**Electric prosthetic hand with turning forearm: first user units**

**Who and why**
- Adults who have lost the right hand and most of the forearm. They want to hold small objects and present them at a useful angle.
- We are a start-up. Our first five wearers must have working hands this year, and their feedback will shape the next design.

**What it does**
- Four fingers and a thumb. The thumb pinches against the tip and the side of the index finger, and closes round a handle.
- Responds to muscle signals and spoken commands.

**Targets**
- Volume: 5 a year. Parts and shop work: about €5,000 each.
- Mass: at most 1.2 kg with battery.
- Length, socket face to open fingertip: at most 480 mm.
- Palm width without thumb: at most 95 mm. Forearm: at most 80 mm across, to pass a sleeve.
- Carries 0.5 kg in a closed grip.
- Pinches with 8 N.
- Holds 20 N pressed on the pad of any digit, without current.
- Closes from fully open within 2 s.
- Forearm turns 90° each way at 90°/s, with 1.3 N m.
- 7.4 V, 12 W in motion. Three hours at one grip a minute on one charge.

**Safety and service**
- With a flat battery the grip must hold, and a helper must be able to free the object.
- The wearer must never be connected to the mains adapter.
- Overloading a digit may disable it, but only low-cost spares may be needed to repair it at a bench.

**Fits to**
- Socket adapter: flat face, four M4 screws on a 54 mm circle, each 40° from the palm-to-back line.
- Electrode lead with 3.5 mm plug.
- Mains adapter, 9 to 20 V, with 5.5 × 2.1 mm plug.

**Environment**
- Indoors, dry, 5 to 35 °C. Washing is not required.

## Design

**What 20 N on a fingertip does**

The fingers bend at two joints. If one motor drives both, the tip of an open finger moves about 200 mm per radian of knuckle.
- Locked: 20 N × 0.2 m = 4 N m at the knuckle, without current.
- Pinching, finger half bent: about 145 mm per radian, so 8 N needs 1.2 N m.
- Closing 90° in 2 s needs 45°/s.
- At the socket, 20 N on a tip 434 mm away bends the mount with 8.7 N m.

Holding is over three times harder than gripping, so the lock decides the drive.

**Choosing drives that hold without current**

| Question | Taken | Rejected, and why |
|---|---|---|
| Finger drive | Small gear motor in the palm, worm and wheel at the knuckle | Cords from the forearm: 4 N m on a pulley of 9 mm radius is 440 N per cord, led through a turning wrist. Bevel gears: 4 N m would run back into a gearbox that stalls at 0.24 N m |
| Middle joint | Crossed link from the palm | A second motor: four more motors, and four more leads through the wrist |
| Wrist lock | Spur gears and a no-back clutch | A worm: 1.3 N m × 1.57 rad/s is 2.0 W, which at 27 % efficiency takes 7.6 W of the 12 W. Spur gears at 95 % take 2.1 W |
| Casings | Printed | Moulding: fifteen different ABS pieces would need moulds, for five hands a year |

**Four motors in 95 mm**

The fingers stand 20 mm apart and are 18.4 mm wide. An N20 motor, 12 × 10 mm, fits under each. The palm comes out 84.5 mm wide. Block, mount and motor reach about 50 mm below the knuckle, and the thumb needs its recess below that. The middle knuckle therefore stands 121.5 mm above the wrist, which makes the hand long.

**One worm for six drives**

The worm has an 8 mm pitch diameter and 2.2 mm lead: atan(2.2 / 25.1) = 5°, which locks as long as the greased teeth keep a friction coefficient above tan 5° × cos 25° = 0.08. Each digit's wheel is a sector of a 24-tooth gear of module 0.7, at a centre distance of 12.4 mm. Its throated rim wraps the worm, for line contact. Thirty identical worms a year share one set-up, which serves the cost aim.

| Axis | Needed | Motor gives | Held without current |
|---|---|---|---|
| Knuckle | 1.2 N m | 0.24 × 1.25/1.6 × 24 × 0.27 = 1.2 N m | 4 N m; pin seats give at 5.3 (little finger: 4.2) |
| Thumb closing | 8 N × 0.102 m = 0.8 N m | 1.4 N m | 2.0 N m; pin seats give at 3.2 |
| Thumb swing | positioning | 0.5 N m | 0.65 N m; pin parts at 0.85 |
| Wrist | 1.3 N m | 1.3 N m peak, 0.85 continuous | 0.8 × 3 = 2.4 N m |

Acetal pins of 2 mm join each wheel to its digit: five in most fingers, four in the little finger, three in the thumb. They are the low-cost spare meant to part first on an open digit. Five at 6.5 mm radius, shearing at about 54 MPa, carry 5 × 3.14 × 6.5 × 54 = 5.5 N m. Each pin thus parts at 170 N, but its seat in the 3 mm plastic cheek gives at 2 × 3 mm² × 27 MPa = 162 N, so the pins still need a neck.

A longer acetal pin of 2 mm joins the swing wheel to its 5 mm shaft. It shears at both sides of the shaft, at 2 × 3.14 × 2.5 × 54 = 0.85 N m. A steel pin would pass an overload on to the thumb base, where the two steel cross pins bear on 4 × 5 mm² of plastic at 3.75 mm radius: at 27 MPa that tears at 2.0 N m.

**The link is a strut**

A 20 N push on the pad, 62.8 mm from the middle joint, meets a crank arm of only 5.0 mm on the closed index: 250 N in the link. In 4 mm acetal the long link would buckle somewhere between 170 and 300 N. In 4 mm aluminium, even taken as slim as its 4 mm neck throughout, it would buckle only at π² × 69,000 × 21.3 / 59.4² = 4,100 N; the metal yields first, at about 16 mm² × 160 MPa = 2,600 N. It comes from the same sheet as the end plate.

The link's pin in the fingertip is acetal, 2.5 mm thick and necked to 2.1 mm at both sides of the link. It shears at 2 × 3.46 × 54 = 374 N, or about 30 N on the closed index. A steel pin would outlast its plastic seats, which give at about 500 N, or 27 MPa on their 18.5 mm².

**A thumb with two axes**

A swing about an upright axis chooses between tip and side pinch, and a second worm inside the thumb closes it. The thumb's motor is geared slower, at 210:1 against 150:1. In a pinch the thumb is set first, and its worm holds it as the post on which a finger closes. The palm's recess makes the two ranges depend on each other, so the controller limits them together, using an angle sensor on the swing axis.

**Nine leads through a turning wrist**

The leads run down a PTFE liner of 12 mm bore in a hollow hub. A pin in an arc groove stops the turn, so they cannot wind up. The hub runs in two ball bearings 23.5 mm apart between centres. A 20 N push on the middle fingertip loads them with 210 to 230 N.

A 51-tooth gear on the hub meets a 17-tooth pinion: 45 / 3 = 15 rpm, or 90°/s. The pinion turns on its own axle. The clutch is mounted through stand-offs and a plate and cannot share that axis exactly, so an Oldham coupling passes torque between them.

**Pieces, materials and processes**

| Pieces | Material | Process and what it asks |
|---|---|---|
| Hand and forearm shells | ABS | Filament printed, 2.3 mm walls; hand shells on the seam, forearm shells on the wide end |
| Wrist and forearm frames | ABS | Printed, with brass inserts for screws |
| Finger pieces, thumb, thumb base | ABS | Printed on the side, layers along the digit; pivot holes reamed |
| Thumb cartridge | ABS | Printed on the side, drive seats milled |
| Gear blocks | PA6 | Milled, so that wheel and worm seats keep their distance |
| Worms | 16MnCr5 | Turned, case-hardened, ground, polished |
| Worm wheels, swing wheel | Phosphor bronze | Turned with throat, teeth milled |
| Shear pins, fingertip link pins, swing pin, wheel rings | Acetal | Turned |
| Links, chassis, flat plates | Aluminium 5052-H32 | Laser cut; one bend in the chassis |
| Motor brackets | Steel S355 | Laser cut, bent once |
| Hub, bearing housing | Aluminium 6061-T6 | Turned, related seats in one chucking |
| Wrist gear, pinion | Brass C360 | Turned, hobbed |
| Coupling hub; ring | Steel C45; phosphor bronze | Turned and broached; milled |
| Swing shaft | Stainless 303 | Turned, ground |
| Control board, swing sensor board | FR4 | Etched, parts soldered on |

Motors, clutch, bearings, bushes, battery, charger, muscle amplifier and voice module are bought.

**Keeping the adapter away from the wearer**

A two-pole changeover switch connects the battery either to the control board or to the charger, never to both. The electrodes therefore have no path to the adapter.

**Assembly and service**

Each finger is built with its motor as a unit, located by two pins on a 3 mm chassis and screwed down. The chassis goes on the wrist frame, then the palm shell, thumb, hub and back shell. The wrist gears follow, then the forearm frame with board, end plate and battery, and its two shells last. Motor leads have keyed plugs that pass the liner. Sheared pins are drilled out and replaced. The link's pin is reached by pressing out the middle pivot and swinging the fingertip out toward the palm; the swing pin, with the back shell off, through the hole by which it was driven in. A 1.5 mm hexagon key through the top of each gear block winds that finger open. The thumb has no such hole, but opening the fingers frees the object.

**Check against the brief**

| Target | Verdict |
|---|---|
| 5 a year | Met: no piece needs a mould |
| €5,000 | Not costed: parts and shop work must be priced before release; printing, shared worms and catalogue motors serve it |
| 1.2 kg | Met: 920 g estimated |
| Length 480 mm | Met: 434 mm |
| Palm 95 mm, forearm 80 mm | Met: 84.5 and 69 mm |
| Carry 0.5 kg | To be tested with the 20 N hold: the load is only 4.9 N |
| Pinch 8 N | To be tested: 1.2 / 0.145 = 8.3 N, dependent on worm friction |
| Hold 20 N unpowered | To be tested; the wheel pins' seats give at about 26 N on an open finger and 31 N on the thumb, and the link's pin parts at 30 N on the closed index |
| Close in 2 s | To be tested: fingers 1.8 s at 50°/s, thumb 60 / 35 = 1.7 s, so both must start together |
| Wrist 90° each way, 90°/s, 1.3 N m | Range met; speed missed at full torque: the 45 rpm motor just makes 90°/s, and slows under its peak. Before release it needs one that keeps 45 rpm at 1.3 / (3 × 0.95) = 0.46 N m, with its room and current checked; torque to be tested, as 1.3 N m is a short peak |
| 7.4 V, 12 W | Voltage met; power missed with the planned 2 A running: 7.4 × 2 = 14.8 W. The controller must hold the total to 12 / 7.4 = 1.6 A, and the closing time be tested at that limit |
| Three hours | To be tested: 180 grips take 180 × 3.6 s × 12 W = 2.2 Wh, electronics at an assumed 1.5 W take 4.5 Wh; the pack holds 9.6 Wh |
| Tip pinch, side pinch, handle | Both pinches met within the controller's thumb limits; grip on a handle to be tested |
| Muscle and voice control | To be tested with wearers |
| Release without power | To be tested: the key must turn the motor's gearbox along with the worm |
| Isolation from adapter | Met by the switch |
| Cheap repair after overload | Missed at the wheel pins: their seats in the cheeks give first, at 162 N against 170 N. Before release these pins need a neck that parts sooner, yet still holds 20 N on the pad. The others are to be tested: the fingertip's link pin must hold 250 N and the swing pin 0.65 N m, yet both must part before any costlier piece. By the sums they part at 374 N, against about 500 N for the plastic seats, and at 0.85 N m, against 2.0 N m for the thumb base |
| Socket, electrode and adapter fits | Met, provided that the socket adapter leaves an opening for the electrode plug |
| Indoors, dry, 5 to 35 °C | To be tested; the joints are unsealed |

The model doesn't yet include the changes needed before release: it still has the present wrist motor, wheel pins without necks and no limit on the total current.

Other trade-offs: the hand measures 244 mm from wrist seam to fingertip, longer than most men's. The thumb's swing holds only 0.65 N m, about 7 N pushed sideways on its tip in a pinch. The wrist has about 2.3° of lost motion, besides any play in the clutch: 1.6° from clearances of 0.03 to 0.05 mm in its coupling, and 0.7° from 0.16 mm between the gear teeth at 12.75 mm radius. It does not flex.

design.py (build123d, millimetres) builds the pieces and their assembly, and ends with product, the parts list, where each made piece names the folder of its shop programs. Its other words: bodies: what moves as one, the first standing still; joins: how the copies of a body hold; joints: a tree, each at 0 in the pose drawn; loops: pins that close a linkage; couples: gears, screws, belts and cables; cables: drawn only; order: each copy with the way it comes from, and how far; show: about six seconds of the product at work; stands: false if it is held, hung or bolted down; mounted: what a wall, door or bench holds; yearly: how many are made in a year; spec: the ratings, loads, sizes and flows of such a product; drives: what moves each axis; tools: tool points with their payload; tolerances: datums, sizes and fits that matter, by piece. Part 1 of 3:

FILE: design.py
"""Electric right hand with forearm: four fingers and a thumb that swings and closes, all on self-locking worms, and a wrist rotator."""
from functools import cache
from math import acos, atan2, cos, degrees, dist, hypot, pi, radians, sin, sqrt, tan, tau

from build123d import *

# The back of the hand faces +x and the thumb side -y. Heights count from the ring seam of the wrist.
WRIST = 190  # ring seam above the forearm's lower end
WALL = 2.3  # hand and forearm shells
SEAM_X, UPPER_SEAM_X, SEAM_STEP_Z, SEAM_GAP = 4.5, 3.5, 42, 0.2
RING_GAP = 0.5  # between the turning hand and the forearm

# Fastener holes
M2_CLEAR, M2_LOOSE, M3_CLOSE, M3_CLEAR, M3_HEAD_ROOM, M3_SINK = 2.2, 2.4, 3.2, 3.4, 6.2, 6.8
INSERT_D, INSERT_L, INSERT_HOLE_L = 4, 4, 5.5  # brass heat-set insert M3
SMALL_INSERT_D, SMALL_INSERT_L = 3, 6  # M2
PRESS, METAL_PRESS, RUN, LEAD_IN = 0.03, 0.02, 0.03, 0.3  # fits on the diameter, and the chamfer at a bore's mouth
PIVOT_D, PIVOT_L, PIVOT_KNURL_D, PIVOT_KNURL_L = 3, 18, 3.06, 2.8  # hinge pins, knurled where they sit in the last cheek
LINK_PIN_D, DOWEL_D, DOWEL_L, DOWEL_HOLE = 2.5, 2, 6, 1.95  # the hole is for a tight pin in plastic
CRANK_NECK_D, CRANK_NECK_W = 2.1, 0.6  # the link's acetal pin in the fingertip shears here at 374 N, before its seats give at about 500

# Worm drive, the same in all five digits: origin on the pivot, z along the worm
MODULE, PRESSURE_ANGLE, WHEEL_TEETH, WORM_PITCH_D, BACKLASH, TIP_PLAY = 0.7, 25, 24, 8, 0.09, 0.1
HELIX, WORM_LEAD = 5, 2.2  # at this lead angle the worm locks itself
WORM_X = (MODULE * WHEEL_TEETH + WORM_PITCH_D) / 2
WORM_D, WORM_ROOT_D, THROAT_R = WORM_PITCH_D + 2 * MODULE, WORM_PITCH_D - 2 * (MODULE + TIP_PLAY), WORM_PITCH_D / 2 - MODULE
WORM_GROOVE_FLOOR, WORM_HUB_D, WORM_ROOM = 0.35, 8.4, 9.7
THREAD_Z, WORM_HUB_TOP, WORM_HUB_END, WORM_FOOT, WORM_TIP = (-4.4, 4), -6.8, -10.95, -14.7, 7.1
WORM_BORE_TOP, WORM_SCREW_Z = -6.5, -8.9
RELEASE_FLATS, RELEASE_DEPTH, RELEASE_HOLE = 1.55, 2, 2.2  # a 1.5 mm hexagon key in the worm's tip winds a finger open without power
SHIM = (3, 6, 0.3)  # DIN 988; each drive gets the thickness that leaves its worm 0.05 to 0.15 of end play
SMALL_BUSH, WORM_BUSH, LARGE_BUSH = (3, 6, 3), (6, 10, 4), (5, 9, 5)  # sintered bronze: bore, outside, length
TOP_BUSH_Z, BLOCK_BASE, BLOCK_TOP = 4.35, -15, 10.5
WHEEL_FACE, WHEEL_RIM, WHEEL_GAPS = (-2.9, 4.1), 0.9, 9  # the rim stands that far over the pitch circle, on both sides of the throat
WHEEL_HUB_D, WHEEL_HUB_Y, WHEEL_CORE_R, WHEEL_SECTOR, CUTTER_R = 16.6, 4.3, 2.6, 116, 1.6
# Acetal pins join wheel and digit. Five shear at 5.5 N m and the little finger's four at 4.4, 27 N on an open fingertip, and the thumb's three at 3.3 N m: before a tooth or a cheek gives way
SHEAR_D, SHEAR_L, SHEAR_R, SHEAR_DEPTH, SHEAR_ANGLES = 2, 4.5, 6.5, 1.5, range(135, 360, 50)
LITTLE_EMPTY_HOLE = 1  # the one of its wheel's holes that takes no pin
SHEAR_PILOT, SHEAR_HOLE = 1.9, SHEAR_D - PRESS  # cheek and wheel get pilot holes, which are reamed together once both sit on the pivot
BLOCK_W, CUP_D, CUP_FLOOR, CUP_FLAT, RING_D, RING_T = 12, 18.9, -3, -3.1, 19.2, 1.8
MOUNT_T, MOUNT_W, MOUNT_SCREW, MOUNT_END = 2.5, 14, 8, 10.2
MOTOR_FACE = BLOCK_BASE - MOUNT_T
N20_W, N20_T, N20_GEARS, N20_CAN, N20_LONG, N20_SHAFT_L, N20_SCREW = 12, 10, 9, 15, 32, 10, 4.5  # N20 gear motor
N20_BOSS_HOLE, N20_SCREW_HOLE, N20_SINK, N20_SCREW_DROP = 4.2, 1.8, 3.6, 0.3  # countersink ISO 15065 for M1.6
N20_SCREW_L = 3.5  # a screw may enter the gearbox by 1.5 at most

# Knuckles
KNUCKLE_X, LUG_R = -3, 11.3
DRIVE_TILT = 22  # the worm leans toward the back of the hand
BLOCK_BACK, BLOCK_CHAMFER = 18.4, 3.3
BLOCK_CROWN = 5.5
BLOCK_SCREW_DEPTH = 7.5
ANCHOR_R, ANCHOR_ANGLE, ANCHOR_L = 8.1, 212, 10  # the link's pin in the gear block
LINK_WAY_W, LINK_WAY_X = 4.4, -4  # the lug's slot for the link, and its floor
CRANK_R, CRANK_BOSS_R, CRANK_ANGLE, INDEX_CRANK_ANGLE = 7.4, 2.8, -72, -79  # link pin in the outer piece: its arm stays over 4.5 from stop to stop
HEEL_ANGLE, HEEL_PLAY, STOP_TOOTH_R = 20, 2, 7.3  # the crank's flank meets two teeth in the channel just past the open finger
LINK_T, LINK_NECK_W, LINK_W, LINK_NECK_L, LINK_EYE_R, LINK_HOLE = 4, 4, 7.8, 13, 2.5, 2.6  # outline and eyes leave room for the coat
BRACKET_R, BRACKET_LEG_END, BRACKET_SCREW, BRACKET_PIN = 2, -32, (3.3, -23), (4.4, -29.5)
BRACKET_NOTCH, BRACKET_NOTCH_Z = 4.2, -27
PIN_POSITION = 0.05  # zone in which each locating pin's hole lies

# Fingers
FINGER_W, CHEEK_GAP = 18.4, 0.2
FORK_W = BLOCK_W + 2 * CHEEK_GAP
ROOT_R, CHEEK_R, FIRST_BACK, FIRST_PALM, FIRST_WEB, FIRST_CROWN = 9, 7.4, 10, -6, 2.4, 6.5
# The cheek on the wheel's side carries the knuckle's whole torque: its back corner stays full up to the first of two heights and is rounded off toward the second, and its palm edge is deeper
DRIVEN_CROWN, DRIVEN_CROWN_Z, DRIVEN_EDGE = 1.5, (14, 36), [(FIRST_PALM, 23), (-8.7, 8), (-ROOT_R, 0)]
TONGUE_R, TONGUE_HOLE, SLOT_W = 6.4, PIVOT_D + RUN, 4.6
HEEL_R = CRANK_R + CRANK_BOSS_R
LITTLE_SCALE = 0.83
# y and height of the knuckle, first segment, link, knuckle angle as drawn, most open angle
FINGERS = {
    "index": (-32, 112.5, 62, 59.4, 39.5, -5),
    "middle": (-12, 121.5, 62, 59.4, 55, -5),
    "ring": (8, 113, 58, 54.9, 70, 0),
    "little": (28, 102, 50, 47.8, 66, 0),
}
KNUCKLE_TRAVEL, HOME_PAST = 90, 1.5  # the knuckle's open stop lies just past the range
# Sections of a limb: z and x of one edge, z and x of the other, width, fullness
OUTER_ROWS = [
    (1, -5.2, 1, 5.3, 11.6, 4), (12, -8.6, 12, 5.2, 11.8, 3.6), (22, -8.4, 24, 4.6, 14.4, 3.2), (29, -8.4, 32, 5.3, 15.4, 3.2),
    (31.5, -8.8, 35.5, 5.9, 15.8, 3.2), (34, -10.3, 39, 4.6, 16, 3.2), (41, -13.3, 46.5, 1, 16.4, 3.2), (52, -16.4, 57.5, -4.7, 15.6, 3.2),
    (58, -16.9, 62.8, -8, 13.6, 3), (62, -16, 65, -10.5, 10, 2.6), (63.9, -14.5, 65.2, -12.5, 4.5, 2.3)]

# Thumb: its base swings about an upright axis and carries the closing pivot
SWING_AT, SWING_DRAWN, SWING_RANGE = (3.5, -12.5), 11, (-36, 32)
THUMB_PIVOT, THUMB_RISE, THUMB_RANGE = (-17.7, 43.2), 42, (-40, 20)
THUMB_ROWS = [
    (1, -20.6, 1, 0.3, 24.4, 2.4), (8, -21.4, 8, 1.5, 25, 2.5), (18, -21.8, 18, 1.4, 24.6, 2.5), (26, -21.2, 26, 0.3, 22.6, 2.5),
    (32, -20.8, 33, -0.9, 21, 2.5), (44, -21.3, 44, -2.7, 19.6, 2.4), (56, -22.2, 56, -4.8, 18.4, 2.2), (72, -24.2, 67, -6.6, 18.6, 2.2),
    (80, -25.1, 70.8, -7.1, 19.6, 2.2), (86, -23.7, 73, -6.5, 20.4, 2.2), (90, -20.1, 75, -4.7, 20.4, 2.2), (95, -14.3, 79.4, 0.2, 20.4, 2.3),
    (101.5, -10.2, 86, 4.5, 20, 2.3), (106, -6.1, 92, 7.1, 18.6, 2.3), (107.8, -1, 99, 8.5, 14.5, 2.2), (107.4, 2.5, 103.3, 7.3, 8.5, 2),
    (106.5, 4.5, 105.2, 6.1, 2.8, 2)]
THUMB_CHEEK_R, THUMB_EAR_Z, THUMB_SCREW_DEPTH = 8.8, -7, 8
CHIN_Z = -0.7
GUSSET_W, GUSSET_TIP = 10.4, (0.5, -11)  # from the cartridge's foot to its lug, beside the thumb's leads
THUMB_SECTOR_ANGLE = -sum(THUMB_RANGE) / 2
BALL_AT, BALL_LONG, BALL_R = (-6, -1.5, 28.5), 13, 11
CHEEK_ROOT, CHEEK_ROOT_R = (-7.5, 30), 7.5
POST_D, POST_Z, POST_PINS_Z, BASE_SLOT_X = 11, (19, 39.8), (23, 33), -7
BASE_WAY, BASE_WAY_SECTION = ((-4.7, -10, 35.5), (-4.7, 8, 22)), (3.8, 2.2)  # tunnel for the thumb's leads, behind the cartridge's stop face and between the cross pins

# Swing drive: the digits' worm on a smaller wheel, housed in the wrist frame
SWING_TEETH, SWING_Z, SWING_SKEW, SWING_SHIFT = 18, 56, 14, WORM_LEAD / 2  # height of the worm, its angle to the back of the hand, and its shift toward the thumb side
SWING_X = (MODULE * SWING_TEETH + WORM_PITCH_D) / 2
SWING_FACE, SWING_HUB_D, SWING_HUB_TOP, SWING_PIN_Z, SWING_CUP_D = 6, 9, 11.5, 7.5, 15
SHAFT_Z, SHAFT_WAY_D, CROSS_PIN_L = (14.2, 65.3), 5.3, 10
NECK_R, NECK_Z, HEAD_R, HEAD_BACK, HEAD_TOP = 5.9, (46.5, 52), 9.2, 6.6, 13  # the housing: round the shaft and the wheel, behind the worm, and over it at the motor
# The angle sensor faces the magnet on the shaft's axis and reads the field's direction through a whole turn, so the magnet may lie at any angle
MAGNET, SENSOR_Z, SENSOR_ENDS, SENSOR_SIDES, SENSOR_SCREW = (5, 2), 70.4, (-4.2, 15), (-6.7, 5.7), 11.2
SENSOR_WIRES, SENSOR_WIRE_PITCH, SENSOR_WIRE_HOLE = (5.4, -0.5), 3.6, 0.6

# Chassis and wrist frame
CHASSIS_X, CHASSIS_T, CHASSIS_TOP = -13, 3, -15
TAB_Y, TAB_Z, TAB_LEAN, TAB_R = (16.7, 33), 62, 7, 3  # the little finger's tab leans toward the palm and gives the hand its arch
FINS_Y, FIN_T, FIN_Z = (-22, -2), 7.2, (64, 80)  # two fins reach between the motors and carry the chassis close under the knuckles
CHASSIS_SCREWS = [(17.5, 41.5), (17.5, 55), (FINS_Y[0], 67.8), *((y, 76.2) for y in FINS_Y)]
CHASSIS_PINS = [(16, 36.5), (FINS_Y[1], 67.8)]
ENCODER_DROP, ENCODER_WINDOW = 48.5, (6.5, 3.5)  # room for the rim of an encoder's magnet
FOOT_R, FOOT_Z, COLUMN_Y, DECK_Z = 20.6, (5, 15), (12.5, 18.5), (40, 45)
BACK_WALL_X, BACK_WALL_Y, PILLAR_X, PILLAR_Y, PILLAR_Z = 12.8, -19, 2, 21.5, (33.5, 60.5)
TIE_X, TIE_Z = 5, 26
HUB_SCREW_R, HUB_SCREW_ANGLES = 15.3, (25, 135, 225, 335)

# Hand shells. Sections: height, palm, back, thumb side, little-finger side, fullness of the four quarters, y of the crown, cup of the palm
PALM_ROWS = [
    (0, -24, 24, -24, 24, 2, 2, 2, 2, 0, 0), (10, -23.6, 23.4, -24, 23.8, 2, 2, 2, 2, 0, 0),
    (22, -24.5, 23, -28, 25.5, 2.05, 2.2, 2.1, 2.2, -1, 0), (36, -24, 23.5, -35, 30, 2.05, 2.9, 2.4, 2.4, -4, 0.02),
    (50, -23.5, 24, -41, 35, 2.05, 3.8, 3, 2.6, -8, 0.04), (65, -23.3, 23, -43.5, 38.5, 2.15, 4.6, 4, 2.8, -9, 0.05),
    (82, -23.8, 20.6, -44.5, 40, 2.5, 5.4, 5.6, 3, -9, 0.065), (98, -24, 19.6, -44.4, 40, 2.9, 5.6, 5.8, 3.5, -9, 0.07),
    (112, -23.4, 18.6, -44, 40, 3, 5.6, 5.6, 4.2, -9, 0.07), (128, -22.5, 17.6, -44, 40, 3, 5.6, 5.6, 4.4, -9, 0.07)]
DECK_DROP, DECK_T, FRONT_LIP_DROP, LIP_R, EAR_R, EAR_HOLE = 9.6, 2, 7.2, 2.4, 9, 3.6
LIP_NOTCH_W, LIP_NOTCH_DROP, LIP_NOTCH_END = 6, 10.5, -13  # round-bottomed notch under each link: its centre and its inner end, from the knuckle
BLOCK_WAY_Z = (-20, 11)  # a gear block's room, from its knuckle: it runs out through the back's lip, so that the release key passes
BACK_LIP = [(-50, 113), (-40, 113.5), (-35, 117), (-33, 122.5), (-12, 123), (-9, 118), (-3, 116), (12, 113), (22, 106), (50, 103)]
RECESS_SIDE = [(-30, 65.5), (-20.6, 65.5), (-13.5, 51.5), (4, 51.5), (8, 44), (11.2, 34), (11.4, 26), (9.5, 20.5), (5, 17.5), (-8, 17.8), (-30, 18)]
RECESS_FRONT = [(-30, 56), (-22, 65.5), (-8, 65.5), (14.8, 56.5), (14.8, 23), (2, 18), (-30, 18)]
NOTCH = [(-10, 11), (-3.5, 9.5), (-8.5, 4.5)]  # three-cornered opening under the thumb
BACK_SCREWS = [(12.7, -37, 85), (15.7, 17.5, 81), (13.5, -15, 11.5), (13.5, 15, 11.5)]
BACK_GRIP, BACK_HOLE_L, BACK_MOUTH = 2.2, 4.4, 0.5  # shell under each head, the hole for its insert, and the chamfer round the counterbore
BRACKET_WAY = [(-41, 88.2), (-36.6, 88.2), (-35, 87.4), (-34, 85.2), (-29, 85.2), (-29, 92), (-41, 92)]  # the index finger's bracket passes the first screw's bosses
PALM_SCREWS, PALM_SCREW_X = [(-22, 85), (9.5, 74)], -19

# Wrist rotator
BEARING, LOWER_BEARING, BEARING_FIT = (20, 32, 7), (20, 27, 4), 0.01  # 6804 and 6704: light press in the housing, sliding on the hub
HUB_FLANGE_Z, HUB_SHOULDER_D, HUB_BORE, HUB_PILOT = (1, 5), 23, 13, (17, 2)
LINER_BORE, LINER_L, LINER_RIM = 12, 54, 12.2  # PTFE tube that guards the leads; a motor plug passes beside the other leads
HOUSING_R, HOUSING_L, HOUSING_FLANGE, HOUSING_BORES, HOUSING_STEP_Z = 20.5, 29, (22, 11), (29, 25), -18
STOP_R, STOP_W, STOP_DEPTH, STOP_SWEEP, WRIST_RANGE = 18.25, 2.5, 3.5, 93, (-90, 90)
SPUR_MODULE, GEAR_TEETH, PINION_TEETH, SPUR_FACE, SPUR_BACKLASH = 0.5, 51, 17, 7, 0.08
ROTATOR_X = SPUR_MODULE * (GEAR_TEETH + PINION_TEETH) / 2
GEAR_SEAT_D, GEAR_Z, GEAR_L, GEAR_BOSS_D, GEAR_BOSS_L, HUB_END = 18, -39.1, 10, 22, 2.5, -42.2
KEY_W, KEY_L, KEY_SEAT, KEYWAY = 2, 8, 1.2, 1  # DIN 6885 A
CLIP_GROOVE_D, CLIP_GROOVE_W, CLIP_T = 17, 1.3, 1.2  # DIN 471 18 x 1.2
PINION_HUB_D, PINION_HUB_L, PINION_RELIEF_D = 7, 3, 4.2  # the relief clears the clutch's shaft and the coupling hub's dogs
AXLE_D, AXLE_L = 3, 16  # this pin alone locates the pinion
# Oldham coupling: a ring slides on two dogs of the pinion and, across them, on two of a hub on the clutch's shaft, which so carries torque alone
DOG_W, DOG_H, DOG_PLAY = 2.5, 2.3, 0.05
COUPLING_D, COUPLING_T, COUPLING_SLOT_L, COUPLING_SLOT_R = 11, 2.5, 8.8, 0.8
COUPLING_HUB_D, COUPLING_HUB_L = 6.5, 5.6
PINION_Z = GEAR_Z + 0.1 + GEAR_BOSS_L
STANDOFF_R, STANDOFF_ANGLES, STANDOFF_L, STANDOFF_DEPTH = 19, (40, 180, 320), 15, 8
PLATE_R, PLATE_T, PLATE_BORE, ROTATOR_BOSS, ROTATOR_SCREW = 24, 3, 14, 7, 6
PLATE_Z = -HOUSING_L - STANDOFF_L - PLATE_T
ROTATOR_D, ROTATOR_L, ROTATOR_SHAFT_L = 16, 50, 10
LOCK_L, LOCK_WALL = 14, 3  # no-back clutch between the gear motor and the pinion
LOCK_SHAFT_D, LOCK_FLAT, LOCK_FLAT_Z = 3, 1, 2  # its D shaft: the flat lies that far from the axis, and ends in a step that far over the face

FOREARM_ROWS = [(-WRIST, 34.5), (-155, 34.4), (-110, 33.3), (-75, 31), (-46, 27.9), (-22, 25.1), (0, 24)]
SPINE_X, SPINE_TOP_T, SPINE_FOOT_H, LEAD_NOTCH_Z = (6, 8.6), 4.4, 7, (-119, -107)
FOREARM_SCREWS, FOREARM_SCREW_X = [(s * y, z) for y, z in ((19, -57), (23.5, -174)) for s in (-1, 1)], 12
END_R, END_T, END_SCREWS, ADAPTER_PCD = 31.6, 4, [(x, y) for x in (-4, 12) for y in (-23, 23)], 54
BATTERY, BATTERY_Z, BATTERY_PLAY, FOAM, FOAM_ROOM = (16.5, 34, 54), -145, 0.5, (3, 20, 40), 2
SEAT_PLAY, SEAT_HALF_W, LEDGE_R, LEDGE_T = 0.1, 11, 29.8, 2.4
BOARD_W, BOARD_L, BOARD_T, BOARD_Z, BOARD_X, BOARD_HOLE = 50, 86, 1.6, -105, 3, 3.2
BOARD_HOLES = [(u, v) for u in (-39, 39) for v in (-21, 21)]
PANEL_X, PANEL_Z, PANEL_H, PANEL_T = -24.5, -154, 22, 2
SWITCH_Y, BUTTON_Y, JACK_Y, SWITCH_CUT = -12.5, 2.5, 15, (19.4, 13)
MODULE_X, MODULE_SCREW, SPACER_L, ELECTRODE_HOLE = 18.5, 11, 3, 8
CHARGER_X, CHARGER_Z = -26, -112
# Sockets on the board: ways, and place along and across it
SOCKETS = {
    "index": (6, 8, 21), "middle": (6, 4, -21), "ring": (6, 20, -21), "little": (6, 20, 21), "thumb": (6, -12, -21), "wrist": (6, -15, 21),
    "swing": (6, -3.5, 21), "button": (2, -36, -10), "voice": (4, -26, 21), "muscle": (3, -26, -21)}
SOCKET_H, SUPPLY_AT, SUPPLY_H = 8, (-36, 9), 16
SUPPLY_PITCH, SUPPLY_HOLE = 3.96, 1.7  # JST VH

UP, DOWN = (Align.CENTER, Align.CENTER, Align.MIN), (Align.CENTER, Align.CENTER, Align.MAX)


def polar(r, angle):
    return r * cos(radians(angle)), r * sin(radians(angle))


def side(y):
    """Plane for a sketch in x and z; extrude(dir=ACROSS) runs toward +y."""
    return Plane.XZ.offset(-y)


ACROSS = (0, 1, 0)


def rod(at, along, d, length, mode=Mode.ADD):
    with Locations(Plane(at, z_dir=along)):
        Cylinder(d / 2, length, align=UP, mode=mode)


def hole(at, along, d, depth):
    rod(at, along, d, depth, Mode.SUBTRACT)


def sink(at, along, d, depth):
    with Locations(Plane(at, z_dir=along)):
        Cone(d / 2, d / 2 - depth, depth, align=UP, mode=Mode.SUBTRACT)


def seat(at, along, d, depth):
    """A hole with a lead-in."""
    hole(at, along, d, depth)
    sink(at, along, d + 2 * LEAD_IN, 2 * LEAD_IN)


def slab(xs, ys, zs, mode=Mode.ADD):
    with Locations((min(xs), min(ys), min(zs))):
        Box(*(abs(b - a) for a, b in (xs, ys, zs)), align=Align.MIN, mode=mode)


def screw_pocket(x, y, z):
    """Room for a head in a sloping wall, open toward the side."""
    hole((x, y, z), (1, 0, 0), M3_HEAD_ROOM, 30)
    slab((x, x + 30), (y, 2 * y), (z - M3_HEAD_ROOM / 2, z + M3_HEAD_ROOM / 2), Mode.SUBTRACT)


def outline(points, plane=Plane.XY):
    return plane * Face(Wire.make_polygon([(u, v, 0) for u, v in points]))


def turned(points):
    """Revolves the profile (radius, z) about z."""
    revolve(outline(points, Plane.XZ), Axis.Z)


def even(rows, steps, count):
    """Rows at even steps, on curves that pass through the given ones and never overshoot them."""
    rates = [[(v - u) / h for u, v in zip(a, b)] for a, b, h in zip(rows, rows[1:], steps)]
    slopes = [rates[0], *([2 * p * q / (p + q) if p * q > 0 else 0 for p, q in zip(a, b)] for a, b in zip(rates, rates[1:])), rates[-1]]
    for i in range(count):
        s, k = i * sum(steps) / (count - 1), 0
        while k < len(steps) - 1 and s > steps[k]:
            s, k = s - steps[k], k + 1
        t, h = s / steps[k], steps[k]
        yield [(1 + 2 * t) * (1 - t) ** 2 * a + t * (1 - t) ** 2 * h * p + t * t * (3 - 2 * t) * b + t * t * (t - 1) * h * q
               for a, b, p, q in zip(rows[k], rows[k + 1], slopes[k], slopes[k + 1])]


def oval(k, count, fullness):
    """Point k of a unit section: fullness 2 is a circle, 6 nearly a square."""
    c, s = polar(1, 360 * k / count)
    r = (abs(c) ** fullness + abs(s) ** fullness) ** (-1 / fullness)
    return c * r, s * r


def closed(points):
    return Wire([Edge.make_spline([Vector(p) for p in points], periodic=True, parameters=list(range(len(points) + 1)))])


def limb(rows, count):
    """A smooth solid through sections that stand between two edges in the x-z plane."""
    steps = [hypot(max(dist(a[:2], b[:2]), dist(a[2:4], b[2:4])), (a[4] - b[4]) / 2) for a, b in zip(rows, rows[1:])]
    return Solid.make_loft([
        closed([((x0 + x1 + c * (x1 - x0)) / 2, s * width / 2, (z0 + z1 + c * (z1 - z0)) / 2) for c, s in (oval(k, 16, full) for k in range(16))])
        for z0, x0, z1, x1, width, full in even(rows, steps, count)])


@cache
def palm_skin(wall):
    """The body of the hand, or the room that a wall leaves in it."""
    rows = list(even(PALM_ROWS, [b[0] - a[0] for a, b in zip(PALM_ROWS, PALM_ROWS[1:])], 17))
    wires = []
    for i, (z, palm, back, thumb, little, *full, crown, cup) in enumerate(rows):
        below, above = rows[max(i - 1, 0)], rows[min(i + 1, len(rows) - 1)]
        inset = [wall * hypot(1, (above[k] - below[k]) / (above[0] - below[0])) for k in (1, 2, 3, 4)]
        points = []
        for k in range(32):
            c, s = oval(k, 32, full[k // 8])
            middle = crown * max(c, 0)
            y = middle + s * (little - inset[3] - middle if s > 0 else middle - thumb - inset[2])
            x = c * (back - inset[1]) if c > 0 else -c * (palm + inset[0] - cup * y)
            points.append((x, y, z + bool(wall) * (0.5 * (i == len(rows) - 1) - 0.5 * (i == 0))))
        wires.append(closed(points))
    return Solid.make_loft(wires)


def gear_face(module, teeth, backlash):
    """Involute teeth, the first of them on +x."""
    pitch = module * teeth / 2
    base, tip, root = pitch * cos(radians(20)), pitch + module, pitch - 1.25 * module
    involute = lambda r: tan(acos(min(base / r, 1))) - acos(min(base / r, 1))
    half = lambda r: degrees(pi / 2 / teeth - backlash / 2 / pitch + involute(pitch) - involute(r))
    edges = []
    for k in range(teeth):
        at = lambda r, way, step=0: (*polar(r, 360 * (k + step) / teeth + way * half(r)), 0)
        middle = (root + tip) / 2 + 0.1 * module
        edges += [Edge.make_three_point_arc(at(root, -1), at(middle, -1), at(tip, -1)), Edge.make_line(at(tip, -1), at(tip, 1)),
                  Edge.make_three_point_arc(at(tip, 1), at(middle, 1), at(root, 1)), Edge.make_line(at(root, 1), at(root, -1, 1))]
    return Face(Wire(edges))


def shear_pins(angle):
    """Places (x, z) of the shear pins of a worm wheel whose teeth point that way."""
    return [polar(SHEAR_R, angle + turn) for turn in SHEAR_ANGLES]


WHEEL_PINS = [(x, -z) for x, z in shear_pins(0)]


def pinned(finger, places):
    """Those of the five places that take a pin in that finger."""
    return [at for k, at in enumerate(places) if (finger, k) != ("little", LITTLE_EMPTY_HOLE)]


# ---------------------------------------------------------------- worm drive

def make_worm():
    top, foot = SMALL_BUSH[0] / 2 - RUN / 2, WORM_BUSH[0] / 2 - RUN / 2
    r, root, hub, c = WORM_D / 2, WORM_ROOT_D / 2, WORM_HUB_D / 2, LEAD_IN
    flank = (r + 0.2 - root) * tan(radians(PRESSURE_ANGLE))
    half = WORM_GROOVE_FLOOR / 2
    groove = outline([(root, -half), (r + 0.2, -half - flank), (r + 0.2, half + flank), (root, half)], Plane.XZ)
    turn = Solid.sweep(groove, Wire([Edge.make_helix(WORM_LEAD, WORM_LEAD, root)]), is_frenet=True)
    with BuildPart() as thread:
        rod((0, 0, THREAD_Z[0]), (0, 0, 1), WORM_D, THREAD_Z[1] - THREAD_Z[0])
        for k in range(-3, 3):
            add(Pos(0, 0, k * WORM_LEAD) * turn, mode=Mode.SUBTRACT)
    with BuildPart() as worm:
        turned([(0, WORM_FOOT), (foot - c, WORM_FOOT), (foot, WORM_FOOT + c), (foot, WORM_HUB_END), (hub - c, WORM_HUB_END), (hub, WORM_HUB_END + c),
                (hub, WORM_HUB_TOP), (root - 0.05, WORM_HUB_TOP), (root - 0.05, THREAD_Z[1]), (top, THREAD_Z[1]), (top, WORM_TIP - c), (top - c, WORM_TIP), (0, WORM_TIP)])
        add(thread.part)
        seat((0, 0, WORM_FOOT), (0, 0, 1), 3, WORM_BORE_TOP - WORM_FOOT)  # for the N20's 3 mm D shaft
        hole((0, 0, WORM_SCREW_Z), (0, 1, 0), 2, hub)  # set screw M2
        with BuildSketch(Plane.XY.offset(WORM_TIP)):
            RegularPolygon(RELEASE_FLATS / 2, 6, major_radius=False)
        extrude(amount=-RELEASE_DEPTH, mode=Mode.SUBTRACT)
        hole((0, 0, WORM_TIP), (0, 0, -1), RELEASE_FLATS - 0.05, RELEASE_DEPTH + 0.5)
    return worm.part


def sector_face():
    """What stays of the worm wheel beside the link: eight teeth and a core."""
    with BuildSketch() as sector:
        Polygon((0, 0), *(polar(14, a * WHEEL_SECTOR / 2) for a in (-1, 0, 1)), align=None)
        Circle(WHEEL_CORE_R)
        fillet([v for v in sector.vertices() if abs(hypot(v.X, v.Y) - WHEEL_CORE_R) < 0.01 and v.X > 0 and abs(v.Y) > 1], CUTTER_R)
    return sector.sketch


def wheel_rim(teeth):
    return MODULE * teeth / 2 + WHEEL_RIM


def gap_angles(teeth):
    return [360 * (k - WHEEL_GAPS // 2) / teeth for k in range(WHEEL_GAPS)]


def tooth_gap(teeth):
    """What the worm's thread sweeps out of a wheel: in each plane across the face the thread is a rack that rolls on the pitch circle."""
    pitch, crest, top = MODULE * teeth / 2, WORM_D / 2 + TIP_PLAY, wheel_rim(teeth) + 0.5
    centre = pitch + WORM_PITCH_D / 2

    def swept(x, z, r, way):
        """The angle at which one point of the thread's flank crosses that radius of the wheel."""
        half = WORM_LEAD / 4 + BACKLASH / 2 - (hypot(centre - x, z) - WORM_PITCH_D / 2) * tan(radians(PRESSURE_ANGLE))
        turn = acos(min(x / r, 1))
        return degrees((half + way * WORM_LEAD * atan2(z, centre - x) / tau) / pitch + abs(turn - r * sin(turn) / pitch))

    def flank(z, way):
        floor, shares = centre - sqrt(crest**2 - z**2), [0, 0.1, 0.25, 0.5, 0.75, 1]
        radii = [floor + (top - floor) * share for share in shares]
        return Edge.make_spline([(*polar(r, way * max(swept(floor + (r - floor) * k / 30, z, r, way) for k in range(31))), z) for r in radii], parameters=shares)

    flanks = [(flank(0.2 * crest * k, -1), flank(0.2 * crest * k, 1)) for k in range(-4, 5)]
    sections = [Wire([left, Edge.make_line(left @ 1, right @ 1), right, Edge.make_line(right @ 0, left @ 0)]) for left, right in flanks]
    return Solid.make_loft(sections)


def wheel_teeth(teeth, low, high):
    """A throated rim, whose teeth wrap the worm and touch it along a line."""
    gap = tooth_gap(teeth)
    with BuildPart() as rim:
        rod((0, 0, low), (0, 0, 1), 2 * wheel_rim(teeth), high - low)
        Torus((MODULE * teeth + WORM_PITCH_D) / 2, THROAT_R, mode=Mode.SUBTRACT)
        for angle in gap_angles(teeth):
            add(gap.rotate(Axis.Z, angle), mode=Mode.SUBTRACT)
    return rim.part


def make_worm_wheel():
    (low, high), top, r = WHEEL_FACE, FORK_W / 2, (WHEEL_HUB_D - 2 * RUN) / 2
    teeth, waste = wheel_teeth(WHEEL_TEETH, low, high), Pos(0, 0, low) * (Circle(LUG_R) - sector_face())
    with BuildPart() as wheel:
        add(teeth)
        turned([(0, high), (r, high), (r, top - LEAD_IN), (r - LEAD_IN, top), (0, top)])
        extrude(waste, amount=WHEEL_HUB_Y - low, dir=(0, 0, 1), mode=Mode.SUBTRACT)
        seat((0, 0, top), (0, 0, -1), PIVOT_D, FORK_W)
        for at in WHEEL_PINS:  # blind, so that the grease stays in; their edges stay sharp
            hole((*at, top), (0, 0, -1), SHEAR_HOLE, SHEAR_DEPTH)
    return wheel.part


def make_wheel_ring():
    r, bore = (RING_D + 2 * PRESS) / 2, WHEEL_HUB_D / 2
    with BuildPart() as ring:
        turned([(bore, 0), (r - 0.3, 0), (r, 0.3), (r, RING_T), (bore, RING_T)])
    return ring.part


def make_shear_pin():
    with BuildPart() as pin:
        Cylinder(SHEAR_D / 2, SHEAR_L, align=UP)
        chamfer(pin.edges().sort_by(Axis.Z)[0], LEAD_IN / 2)
    return pin.part


def worm_seats():
    seat((WORM_X, 0, BLOCK_BASE), (0, 0, 1), WORM_BUSH[1], WORM_BUSH[2] + 0.5)
    hole((WORM_X, 0, BLOCK_BASE), (0, 0, 1), WORM_ROOM, TOP_BUSH_Z - BLOCK_BASE)
    hole((WORM_X, 0, BLOCK_BASE), (0, 0, 1), SMALL_BUSH[1] - PRESS, TOP_BUSH_Z + SMALL_BUSH[2] - BLOCK_BASE)


def cup_face():
    """The wheel's teeth swing in this; the wall at its flat side shuts them off from the gripping side."""
    with BuildSketch() as cup:
        Circle(CUP_D / 2)
        split(bisect_by=Plane.YZ.offset(CUP_FLAT))
        fillet(cup.vertices().group_by(Axis.X)[0], CUTTER_R)
    return cup.sketch


def drive_seats():
    """Cup for the wheel and bores for the worm, as the gear blocks and the thumb cartridge have them; the wheel's hub and ring close the cup."""
    extrude(side(CUP_FLOOR) * cup_face(), amount=BLOCK_W, dir=ACROSS, mode=Mode.SUBTRACT)
    seat((0, BLOCK_W / 2, 0), (0, -1, 0), RING_D, RING_T)
    seat((0, -BLOCK_W / 2, 0), ACROSS, SMALL_BUSH[1] - PRESS, BLOCK_W)
    worm_seats()


def block_back(z):
    """x of the gear block's back face, which stands upright in the hand."""
    return (BLOCK_BACK - z * sin(radians(DRIVE_TILT))) / cos(radians(DRIVE_TILT))


def block_face():
    with BuildSketch() as face:
        near, far = WORM_X - MOUNT_END, WORM_X + MOUNT_END
        corner = (BLOCK_BACK - far * cos(radians(DRIVE_TILT))) / sin(radians(DRIVE_TILT))
        Polygon((near, BLOCK_BASE), (far, BLOCK_BASE), (far, corner), (block_back(BLOCK_TOP), BLOCK_TOP), (near, BLOCK_TOP), align=None)
        Circle(LUG_R)
        fillet([v for v in face.vertices() if abs(hypot(v.X, v.Y) - LUG_R) < 0.01 and v.X < LUG_R - 1], 3.2)
        fillet([v for v in face.vertices() if v.X > LUG_R and v.Y > 0], BLOCK_CROWN)
    return face.sketch


def make_gear_block():
    face = side(-BLOCK_W / 2) * block_face()
    with BuildPart() as block:
        extrude(face, amount=BLOCK_W, dir=ACROSS)
        back = Plane(Rot(0, -DRIVE_TILT, 0))
        for s in (-1, 1):  # the back edges are chamfered to clear the shell
            corner = [(BLOCK_BACK - BLOCK_CHAMFER - 1, s * (BLOCK_W / 2 + 1)), (BLOCK_BACK + 1, s * (BLOCK_W / 2 + 1)), (BLOCK_BACK + 1, s * (BLOCK_W / 2 - BLOCK_CHAMFER - 1))]
            extrude(outline(corner, back), amount=30, both=True, mode=Mode.SUBTRACT)
        drive_seats()
        hole((WORM_X, 0, 0), (0, 0, 1), RELEASE_HOLE, BLOCK_TOP)
        slab((-LUG_R, LINK_WAY_X), (-LINK_WAY_W / 2, LINK_WAY_W / 2), (-LUG_R, LUG_R), Mode.SUBTRACT)
        x, z = polar(ANCHOR_R, ANCHOR_ANGLE)
        seat((x, -BLOCK_W / 2, z), ACROSS, LINK_PIN_D - PRESS, BLOCK_W)
        for s in (-1, 1):
            hole((WORM_X + s * MOUNT_SCREW, 0, BLOCK_BASE), (0, 0, 1), 2, BLOCK_SCREW_DEPTH)
    return block.part


def motor_holes(along_x):
    """Face of an N20 gear motor: its boss and two countersunk M1.6 screws; and the two M2 screws that hold the mount."""
    hole((WORM_X, 0, MOTOR_FACE), (0, 0, 1), N20_BOSS_HOLE, MOUNT_T)
    for s in (-1, 1):
        u, v = (s, 0) if along_x else (0, s)
        hole((WORM_X + u * N20_SCREW, v * N20_SCREW, MOTOR_FACE), (0, 0, 1), N20_SCREW_HOLE, MOUNT_T)
        sink((WORM_X + u * N20_SCREW, v * N20_SCREW, BLOCK_BASE), (0, 0, -1), N20_SINK, 1)
        hole((WORM_X + v * MOUNT_SCREW, u * MOUNT_SCREW, MOTOR_FACE), (0, 0, 1), M2_CLEAR, MOUNT_T)


BRACKET_BEND = 90 + DRIVE_TILT
BRACKET_OUT = CHASSIS_X - KNUCKLE_X  # the leg's outer face, from the knuckle
BRACKET_CENTRE_Z = MOTOR_FACE - BRACKET_R
BRACKET_CENTRE_X = (BRACKET_OUT + MOUNT_T + BRACKET_R - BRACKET_CENTRE_Z * sin(radians(DRIVE_TILT))) / cos(radians(DRIVE_TILT))
BRACKET_LEG = BRACKET_CENTRE_Z * cos(radians(DRIVE_TILT)) - BRACKET_CENTRE_X * sin(radians(DRIVE_TILT)) - BRACKET_LEG_END
BRACKET_NOSE = [(WORM_X + 5, -MOUNT_W / 2), (WORM_X + MOUNT_END, -2.8), (WORM_X + MOUNT_END, 2.8), (WORM_X + 5, MOUNT_W / 2)]
UPRIGHT = Rot(0, -DRIVE_TILT, 0)  # the knuckle's upright frame, seen from the drive


def bracket_pair(y, z):
    return [UPRIGHT * Location(Plane((BRACKET_OUT, s * y, z), z_dir=(1, 0, 0))) for s in (-1, 1)]


def make_motor_bracket():
    with BuildPart() as bracket:
        top = [(BRACKET_CENTRE_X, -MOUNT_W / 2), *BRACKET_NOSE, (BRACKET_CENTRE_X, MOUNT_W / 2)]
        extrude(outline(top, Plane.XY.offset(MOTOR_FACE)), amount=MOUNT_T, dir=(0, 0, 1))
        section = outline([(s * MOUNT_W / 2, z) for s, z in ((-1, MOTOR_FACE), (1, MOTOR_FACE), (1, BLOCK_BASE), (-1, BLOCK_BASE))], Plane.YZ.offset(BRACKET_CENTRE_X))
        bend = Axis((BRACKET_CENTRE_X, 0, BRACKET_CENTRE_Z), (0, -1, 0))
        revolve(section, bend, BRACKET_BEND)
        extrude(section.rotate(bend, BRACKET_BEND), amount=BRACKET_LEG, dir=(sin(radians(DRIVE_TILT)), 0, -cos(radians(DRIVE_TILT))))
        motor_holes(along_x=False)
        with Locations(*bracket_pair(*BRACKET_SCREW)):
            Cylinder(1, MOUNT_T, align=UP, mode=Mode.SUBTRACT)  # tapped M2
        with Locations(*bracket_pair(*BRACKET_PIN)):  # two pins set the finger's direction
            Cylinder((DOWEL_D + RUN) / 2, MOUNT_T, align=UP, mode=Mode.SUBTRACT)
        with BuildSketch(Plane(UPRIGHT * Plane.YZ.offset(BRACKET_OUT).location)):  # lets the M2 screw and its driver pass
            with Locations((0, BRACKET_LEG_END)):
                SlotCenterToCenter(2 * (BRACKET_NOTCH_Z - BRACKET_LEG_END), BRACKET_NOTCH, rotation=90)
        extrude(amount=MOUNT_T, mode=Mode.SUBTRACT)
    return bracket.part


# ---------------------------------------------------------------- fingers

def four_bar(finger, angle):
    """The crossed four-bar at that knuckle angle: anchor, middle joint, and the directions of link and crank."""
    first, link = FINGERS[finger][2:4]
    anchor, joint = polar(ANCHOR_R, ANCHOR_ANGLE - DRIVE_TILT), polar(first, 90 + angle)
    span = dist(anchor, joint)
    aim = degrees(atan2(joint[1] - anchor[1], joint[0] - anchor[0]) - acos((link**2 + span**2 - CRANK_R**2) / (2 * link * span)))
    x, z = (a + b - c for a, b, c in zip(anchor, polar(link, aim), joint))
    return anchor, joint, aim, degrees(atan2(z, x))


def crank_angle(finger):
    return INDEX_CRANK_ANGLE if finger == "index" else CRANK_ANGLE


def home_angle(finger):
    return FINGERS[finger][5] - TAB_LEAN * (finger == "little") - HOME_PAST


def sector_angle(finger):
    """The middle of the wheel's teeth, from the back of the first segment: it faces the worm at half travel."""
    return -DRIVE_TILT - home_angle(finger) - (HOME_PAST + KNUCKLE_TRAVEL) / 2


def make_first_segment(finger):
    """A channel, open toward the palm, whose cheeks straddle the gear block and the outer piece."""
    length, home = FINGERS[finger][2], home_angle(finger)
    stop = four_bar(finger, home)[3] - home - HEEL_ANGLE - HEEL_PLAY
    web_end = HEEL_R + 0.4
    edge, end = [(FIRST_PALM, 20), polar(ROOT_R, 165)], (-CHEEK_R * cos(radians(8)), length - CHEEK_R * sin(radians(8)))
    with BuildPart() as segment:
        for way, palm in ((-1, edge), (1, edge if finger == "little" else DRIVEN_EDGE)):  # the palm's lip lies close under the little finger
            with BuildSketch(side(0)):
                with BuildLine():
                    ThreePointArc(palm[-1], (0, -ROOT_R), (ROOT_R, 0))
                    Polyline((ROOT_R, 0), (FIRST_BACK + 0.5, 9), (FIRST_BACK + 0.5, length - 10), (CHEEK_R, length))
                    ThreePointArc((CHEEK_R, length), (0, length + CHEEK_R), end)
                    Spline(end, (FIRST_PALM, length - 16), *palm)
                make_face()
            extrude(amount=FINGER_W / 2, dir=(0, way, 0))
        flanks = segment.edges().group_by(Axis.Y)
        chamfer(flanks[0] + flanks[-1], 0.9)
        for z, r in zip((-ROOT_R - 1, *DRIVEN_CROWN_Z, length + ROOT_R + 1), (DRIVEN_CROWN, DRIVEN_CROWN, FIRST_CROWN, FIRST_CROWN)):
            with BuildSketch(Plane.XY.offset(z)) as crown:
                with Locations((FIRST_BACK, 0)):
                    Rectangle(30, FINGER_W + 0.2, align=(Align.MAX, Align.CENTER))
                for corner, radius in ((0, FIRST_CROWN), (-1, r)):
                    fillet(crown.vertices().group_by(Axis.X)[-1].sort_by(Axis.Y)[corner], radius)
        loft(ruled=True, mode=Mode.INTERSECT)
        with BuildSketch(Plane.XY.offset(-ROOT_R - 1)) as channel:
            with Locations((FIRST_BACK - FIRST_WEB, 0)):
                Rectangle(30, FORK_W, align=(Align.MAX, Align.CENTER))
            fillet(channel.vertices().group_by(Axis.X)[-1], 3)
        extrude(amount=length + 2 * ROOT_R + 2, mode=Mode.SUBTRACT)
        with Locations(Rot(0, home + DRIVE_TILT, 0)):  # the web's end stops flat on the gear block, and gives the encoder its zero
            slab((-20, 20), (-FORK_W / 2, FORK_W / 2), (-20, BLOCK_TOP), Mode.SUBTRACT)
        slab((-15, 15), (-FORK_W / 2, FORK_W / 2), (length - web_end, length + 15), Mode.SUBTRACT)
        tooth = [polar(STOP_TOOTH_R, stop), polar(web_end / -sin(radians(stop)), stop), (FIRST_BACK - 1.6, -web_end), (FIRST_BACK - 1.6, -web_end - 5),
                 (-1.6, -web_end - 5), (-1.6, -web_end), polar(STOP_TOOTH_R, stop - 6)]
        for y in (-FORK_W / 2, SLOT_W / 2 + 0.2):  # stop for the heel, on each side of the link
            extrude(outline([(x, length + z) for x, z in tooth], side(y)), amount=(FORK_W - SLOT_W) / 2 - 0.2, dir=ACROSS)
        hole((0, -FORK_W / 2, 0), ACROSS, 2 * LUG_R + 1, FORK_W)
        for z in (0, length):
            seat((0, FINGER_W / 2, z), (0, -1, 0), PIVOT_D - PRESS, FINGER_W)
        for x, z in pinned(finger, shear_pins(sector_angle(finger))):
            seat((x, FINGER_W / 2, z), (0, -1, 0), SHEAR_HOLE, FINGER_W / 2)
    return segment.part


def make_long_first_segment():
    return make_first_segment("index")

def make_ring_first_segment():
    return make_first_segment("ring")


def make_little_first_segment():
    return make_first_segment("little")


def make_outer_piece(size=1, angle=CRANK_ANGLE):
    """Middle and end phalanx in one, with a fixed bend; its slotted tongue is the crank for the link, and the heel that stops it."""
    slim = (2 + size) / 3
    skin = limb([(z0 * size, x0 * slim, z1 * size, x1 * slim, max(w * slim, min(w, BLOCK_W)), n) for z0, x0, z1, x1, w, n in OUTER_ROWS], 34)
    crank, heel = polar(CRANK_R, angle), angle - HEEL_ANGLE
    with BuildPart() as outer:
        with BuildSketch(side(-BLOCK_W / 2)):
            Circle(TONGUE_R)
            with Locations(crank):
                Circle(CRANK_BOSS_R)
            make_hull()
            Polygon((0, 0), *(polar(HEEL_R, a) for a in (heel, heel + HEEL_ANGLE / 2, angle)), align=None)
            Rectangle(2 * HEEL_R, 2 * HEEL_R, rotation=heel - 90, align=Align.MIN, mode=Mode.SUBTRACT)
            Circle(TONGUE_R)
        extrude(amount=BLOCK_W, dir=ACROSS)
        add(skin)
        slot = [(-15, -15), (10, -15), (10, 22 * size), (3, 16 * size), (2.6, 4), (-5, 4), (-10, 9), (-15, 9)]
        extrude(outline(slot, side(-SLOT_W / 2)), amount=SLOT_W, dir=ACROSS, mode=Mode.SUBTRACT)
        seat((0, BLOCK_W / 2, 0), (0, -1, 0), TONGUE_HOLE, BLOCK_W)
        seat((crank[0], BLOCK_W / 2, crank[1]), (0, -1, 0), LINK_PIN_D - PRESS, BLOCK_W)
    return outer.part


def make_index_outer_piece():
    return make_outer_piece(angle=INDEX_CRANK_ANGLE)


def make_little_outer_piece():
    return make_outer_piece(LITTLE_SCALE)


def link_face(length):
    """Slim where it passes the pivots, and wide between them, as a push on the finger's pad loads it as a strut."""
    edge = [(0, LINK_NECK_W), (LINK_NECK_L, LINK_NECK_W), (length / 2, LINK_W), (length - LINK_NECK_L, LINK_NECK_W), (length, LINK_NECK_W)]
    with BuildSketch() as face:
        Polygon(*[(x, -w / 2) for x, w in edge], *[(x, w / 2) for x, w in edge[::-1]], align=None)
        with Locations((0, 0), (length, 0)):
            Circle(LINK_EYE_R)
        fillet([v for v in face.vertices() if LINK_EYE_R < v.X < length - LINK_EYE_R], 40)
        fillet([v for v in face.vertices() if abs(v.Y) > 1 and not LINK_EYE_R < v.X < length - LINK_EYE_R], 4)
    return face.sketch


def make_link(length):
    face = link_face(length)
    with BuildPart() as link:
        extrude(face, amount=LINK_T / 2, both=True)
        with Locations((0, 0), (length, 0)):
            Hole(LINK_HOLE / 2)
    return link.part


def make_long_link():
    return make_link(FINGERS["index"][3])


def make_ring_link():
    return make_link(FINGERS["ring"][3])


def make_little_link():
    return make_link(FINGERS["little"][3])


def make_crank_pin():
    """Acetal, with a neck at each wall of the tongue's slot, where an overload parts it."""
    r, neck, c, end = LINK_PIN_D / 2, CRANK_NECK_D / 2, LEAD_IN / 2, (BLOCK_W - SLOT_W) / 2 - 0.2
    half = [(0, 0), (r - c, 0), (r, c), (r, end), (neck, end), (neck, end + CRANK_NECK_W), (r, end + CRANK_NECK_W)]
    with BuildPart() as pin:
        turned(half + [(u, BLOCK_W - v) for u, v in half[::-1]])
    return pin.part


# ---------------------------------------------------------------- thumb

def make_thumb():
    """One bent piece; the gear motor lies in its root."""
    skin = limb(THUMB_ROWS, 40)
    with BuildPart() as thumb:
        add(skin)
        with BuildSketch():
            with Locations((-WORM_X, 0)):
                SlotOverall(2 * MOUNT_END + 0.4, MOUNT_W + 0.4, rotation=90)
        extrude(amount=-MOTOR_FACE, mode=Mode.SUBTRACT)
        with BuildSketch():
            with Locations((-WORM_X, 0)):
                RectangleRounded(N20_W + 0.6, N20_T + 0.8, 0.6)
        extrude(amount=N20_LONG + 1 - MOTOR_FACE, mode=Mode.SUBTRACT)
        way = [(-7, 0), (-7, 33), (-6.1, 33), (-2, 25), (-1.3, 18), (0.1, 15.5), (4, 15.5), (4, 0)]  # for the leads
        extrude(outline(way, side(-N20_T / 2 - 0.4)), amount=N20_T + 0.8, dir=ACROSS, mode=Mode.SUBTRACT)
        hole((0, -FORK_W / 2, 0), ACROSS, 2 * LUG_R + 0.8, FORK_W)
        slab((-WORM_X, 0), (-FORK_W / 2, FORK_W / 2), (0, BLOCK_TOP + 0.4), Mode.SUBTRACT)
        hole((0, -20, 0), ACROSS, 2 * THUMB_CHEEK_R + 1.4, 40)
        for s in (-1, 1):
            hole((-WORM_X, s * MOUNT_SCREW, -MOTOR_FACE), (0, 0, 1), SMALL_INSERT_D, THUMB_SCREW_DEPTH)
    return thumb.part


def make_thumb_cartridge():
    with BuildPart() as cartridge:
        rod((0, -BLOCK_W / 2, 0), ACROSS, 2 * LUG_R, BLOCK_W)
        slab((0, WORM_X), (-BLOCK_W / 2, BLOCK_W / 2), (-BLOCK_TOP, BLOCK_TOP))
        with BuildSketch(Plane.XY.offset(BLOCK_BASE)) as barrel:
            with Locations((WORM_X, 0)):
                Rectangle(BLOCK_W, BLOCK_W)
            fillet(barrel.vertices().group_by(Axis.X)[-1], BLOCK_W / 2 - 0.2)
        extrude(amount=BLOCK_TOP - BLOCK_BASE)
        with BuildSketch(Plane.XY.offset(BLOCK_BASE)):
            with Locations((WORM_X, 0)):
                SlotOverall(2 * MOUNT_END, MOUNT_W, rotation=90)
        extrude(amount=THUMB_EAR_Z - BLOCK_BASE)
        with BuildSketch(Plane.XY.offset(THUMB_EAR_Z)):  # between its screws the foot runs on up to the chin
            with Locations((WORM_X, 0)):
                SlotOverall(2 * MOUNT_END, MOUNT_W, rotation=90)
                Rectangle(2 * MOUNT_END, BLOCK_W, mode=Mode.INTERSECT)
        extrude(amount=CHIN_Z - THUMB_EAR_Z)
        gusset = [(WORM_X, BLOCK_BASE), (WORM_X - MOUNT_W / 2, BLOCK_BASE), GUSSET_TIP, (WORM_X, THUMB_EAR_Z)]
        extrude(outline(gusset, side(-GUSSET_W / 2)), amount=GUSSET_W, dir=ACROSS)
        with BuildSketch(Plane.XY.offset(CHIN_Z)):  # the chin carries on the thumb's skin
            with Locations((WORM_X + 2.4, 0)):
                Circle(BLOCK_W / 2 - 0.1)
        with BuildSketch(Plane.XY.offset(BLOCK_TOP - 0.5)):
            with Locations((WORM_X + 0.8, 0)):
                Circle(BLOCK_W / 2 - 0.6)
        loft()
        for y in (-BLOCK_W / 2 - 5, BLOCK_W / 2):
            hole((0, y, 0), ACROSS, 2 * THUMB_CHEEK_R + 1, 5)
        drive_seats()
        slab((5, WORM_X), (CUP_FLOOR, BLOCK_W / 2 - RING_T), (THUMB_EAR_Z - 0.2, TOP_BUSH_Z), Mode.SUBTRACT)  # window between wheel and worm
        for s in (-1, 1):
            hole((WORM_X, s * MOUNT_SCREW, BLOCK_BASE), (0, 0, 1), M2_CLEAR, THUMB_EAR_Z - BLOCK_BASE)
    return cartridge.part


def make_thumb_motor_plate():
    with BuildPart() as plate:
        with BuildSketch(Plane.XY.offset(MOTOR_FACE)):
            with Locations((WORM_X, 0)):
                SlotOverall(2 * MOUNT_END, MOUNT_W, rotation=90)
        extrude(amount=MOUNT_T)
        motor_holes(along_x=True)
    return plate.part


THUMB_WHEEL_ANGLE = 270 - THUMB_RISE + THUMB_SECTOR_ANGLE  # in the base


def make_thumb_base():
    """A rounded body with two cheeks, which swivels in the recess of the palm."""
    px, pz = THUMB_PIVOT
    with BuildPart() as base:
        with BuildSketch(Plane(BALL_AT)):
            Ellipse(BALL_LONG, BALL_R)
            split(bisect_by=Plane.XZ)
        revolve(axis=Axis(BALL_AT, (1, 0, 0)))
        rod((0, 0, POST_Z[0]), (0, 0, 1), POST_D, POST_Z[1] - POST_Z[0])
        with BuildSketch(side(FORK_W / 2)):  # a blunt rim beside the slot
            with Locations(BALL_AT[::2]):
                Ellipse(0.72 * BALL_LONG, 0.72 * BALL_R)
        extrude(amount=1, dir=ACROSS)
        with BuildSketch(side(-FINGER_W / 2)):
            with Locations(THUMB_PIVOT):
                Circle(THUMB_CHEEK_R)
            with Locations(CHEEK_ROOT):
                Circle(CHEEK_ROOT_R)
            make_hull()
        cheeks = extrude(amount=FINGER_W, dir=ACROSS, mode=Mode.PRIVATE)
        add(cheeks.fillet(1.2, cheeks.edges().filter_by(Axis.Y, reverse=True)))
        slab((-40, 20), (-20, 20), (0, POST_Z[0]), Mode.SUBTRACT)
        slab((-40, BASE_SLOT_X), (-FORK_W / 2, FORK_W / 2), (0, 60), Mode.SUBTRACT)
        slab((-40, 20), (-FORK_W / 2, FORK_W / 2), (POST_Z[1], 60), Mode.SUBTRACT)
        hole((px, -FORK_W / 2, pz), ACROSS, 2 * LUG_R + 0.8, FORK_W)
        hole((px, -FINGER_W / 2, pz), ACROSS, PIVOT_D - PRESS, FINGER_W)
        for x, z in shear_pins(THUMB_WHEEL_ANGLE)[::2]:
            hole((px + x, 0, pz + z), ACROSS, SHEAR_HOLE, 15)
        seat((0, 0, POST_Z[0]), (0, 0, 1), LARGE_BUSH[0], 30)
        for z in POST_PINS_Z:
            hole((POST_D, 0, z), (-1, 0, 0), DOWEL_HOLE, 2 * POST_D)
        top, bottom = map(Vector, BASE_WAY)
        run = bottom - top
        with BuildSketch(Plane((top + bottom) / 2, x_dir=(0, -run.Z, run.Y), z_dir=run)):
            SlotOverall(*BASE_WAY_SECTION)
        extrude(amount=run.length, both=True, mode=Mode.SUBTRACT)
    return base.part


SHAFT_PINS_Z = (*POST_PINS_Z, SWING_Z + SWING_PIN_Z)


def make_swing_shaft():
    foot, top = SHAFT_Z
    with BuildPart() as shaft:
        rod((0, 0, foot), (0, 0, 1), LARGE_BUSH[0] - RUN, top - foot)
        chamfer(shaft.edges().filter_by(GeomType.CIRCLE), LEAD_IN)
        for z in SHAFT_PINS_Z:
            hole((-POST_D / 2, 0, z), (1, 0, 0), DOWEL_D, POST_D)
    return shaft.part


def make_swing_wheel():
    """The top of its bore holds the magnet that tells the swing's angle."""
    teeth, r = wheel_teeth(SWING_TEETH, -SWING_FACE / 2, SWING_FACE / 2), SWING_HUB_D / 2
    with BuildPart() as wheel:
        add(teeth)
        turned([(0, SWING_FACE / 2), (r, SWING_FACE / 2), (r, SWING_HUB_TOP - LEAD_IN), (r - LEAD_IN, SWING_HUB_TOP), (0, SWING_HUB_TOP)])
        seat((0, 0, -SWING_FACE / 2), (0, 0, 1), LARGE_BUSH[0], SWING_FACE + SWING_HUB_TOP)
        hole((-r, 0, SWING_PIN_Z), (1, 0, 0), DOWEL_D - PRESS, 2 * r)
    return wheel.part


def make_swing_pin():
    """Acetal: it joins wheel and shaft, and shears at 0.85 N m, before the thumb base gives way."""
    return make_pin(DOWEL_D, CROSS_PIN_L)


def make_swing_sensor():
    """A board that lies between the fins, with its parts toward the magnet."""
    (front, back), (left, right) = SENSOR_ENDS, SENSOR_SIDES
    with BuildPart() as board:
        with BuildSketch():
            with Locations((front, left)):
                RectangleRounded(back - front, right - left, 1, align=Align.MIN)
            with Locations((SENSOR_SCREW, 0)):
                Circle(BOARD_HOLE / 2, mode=Mode.SUBTRACT)
            with Locations(SENSOR_WIRES), GridLocations(0, SENSOR_WIRE_PITCH, 1, 3):
                Circle(SENSOR_WIRE_HOLE / 2, mode=Mode.SUBTRACT)
        extrude(amount=BOARD_T)
    return board.part


# ---------------------------------------------------------------- palm

TAB_CENTRE = (CHASSIS_X - CHASSIS_T - TAB_R, 0, TAB_Z)
LEAN = Pos(*TAB_CENTRE) * Rot(0, -TAB_LEAN, 0) * Pos(*TAB_CENTRE).inverse()


def knuckle(finger):
    y, z = FINGERS[finger][:2]
    return (LEAN if finger == "little" else Pos()) * Pos(KNUCKLE_X, y, z)
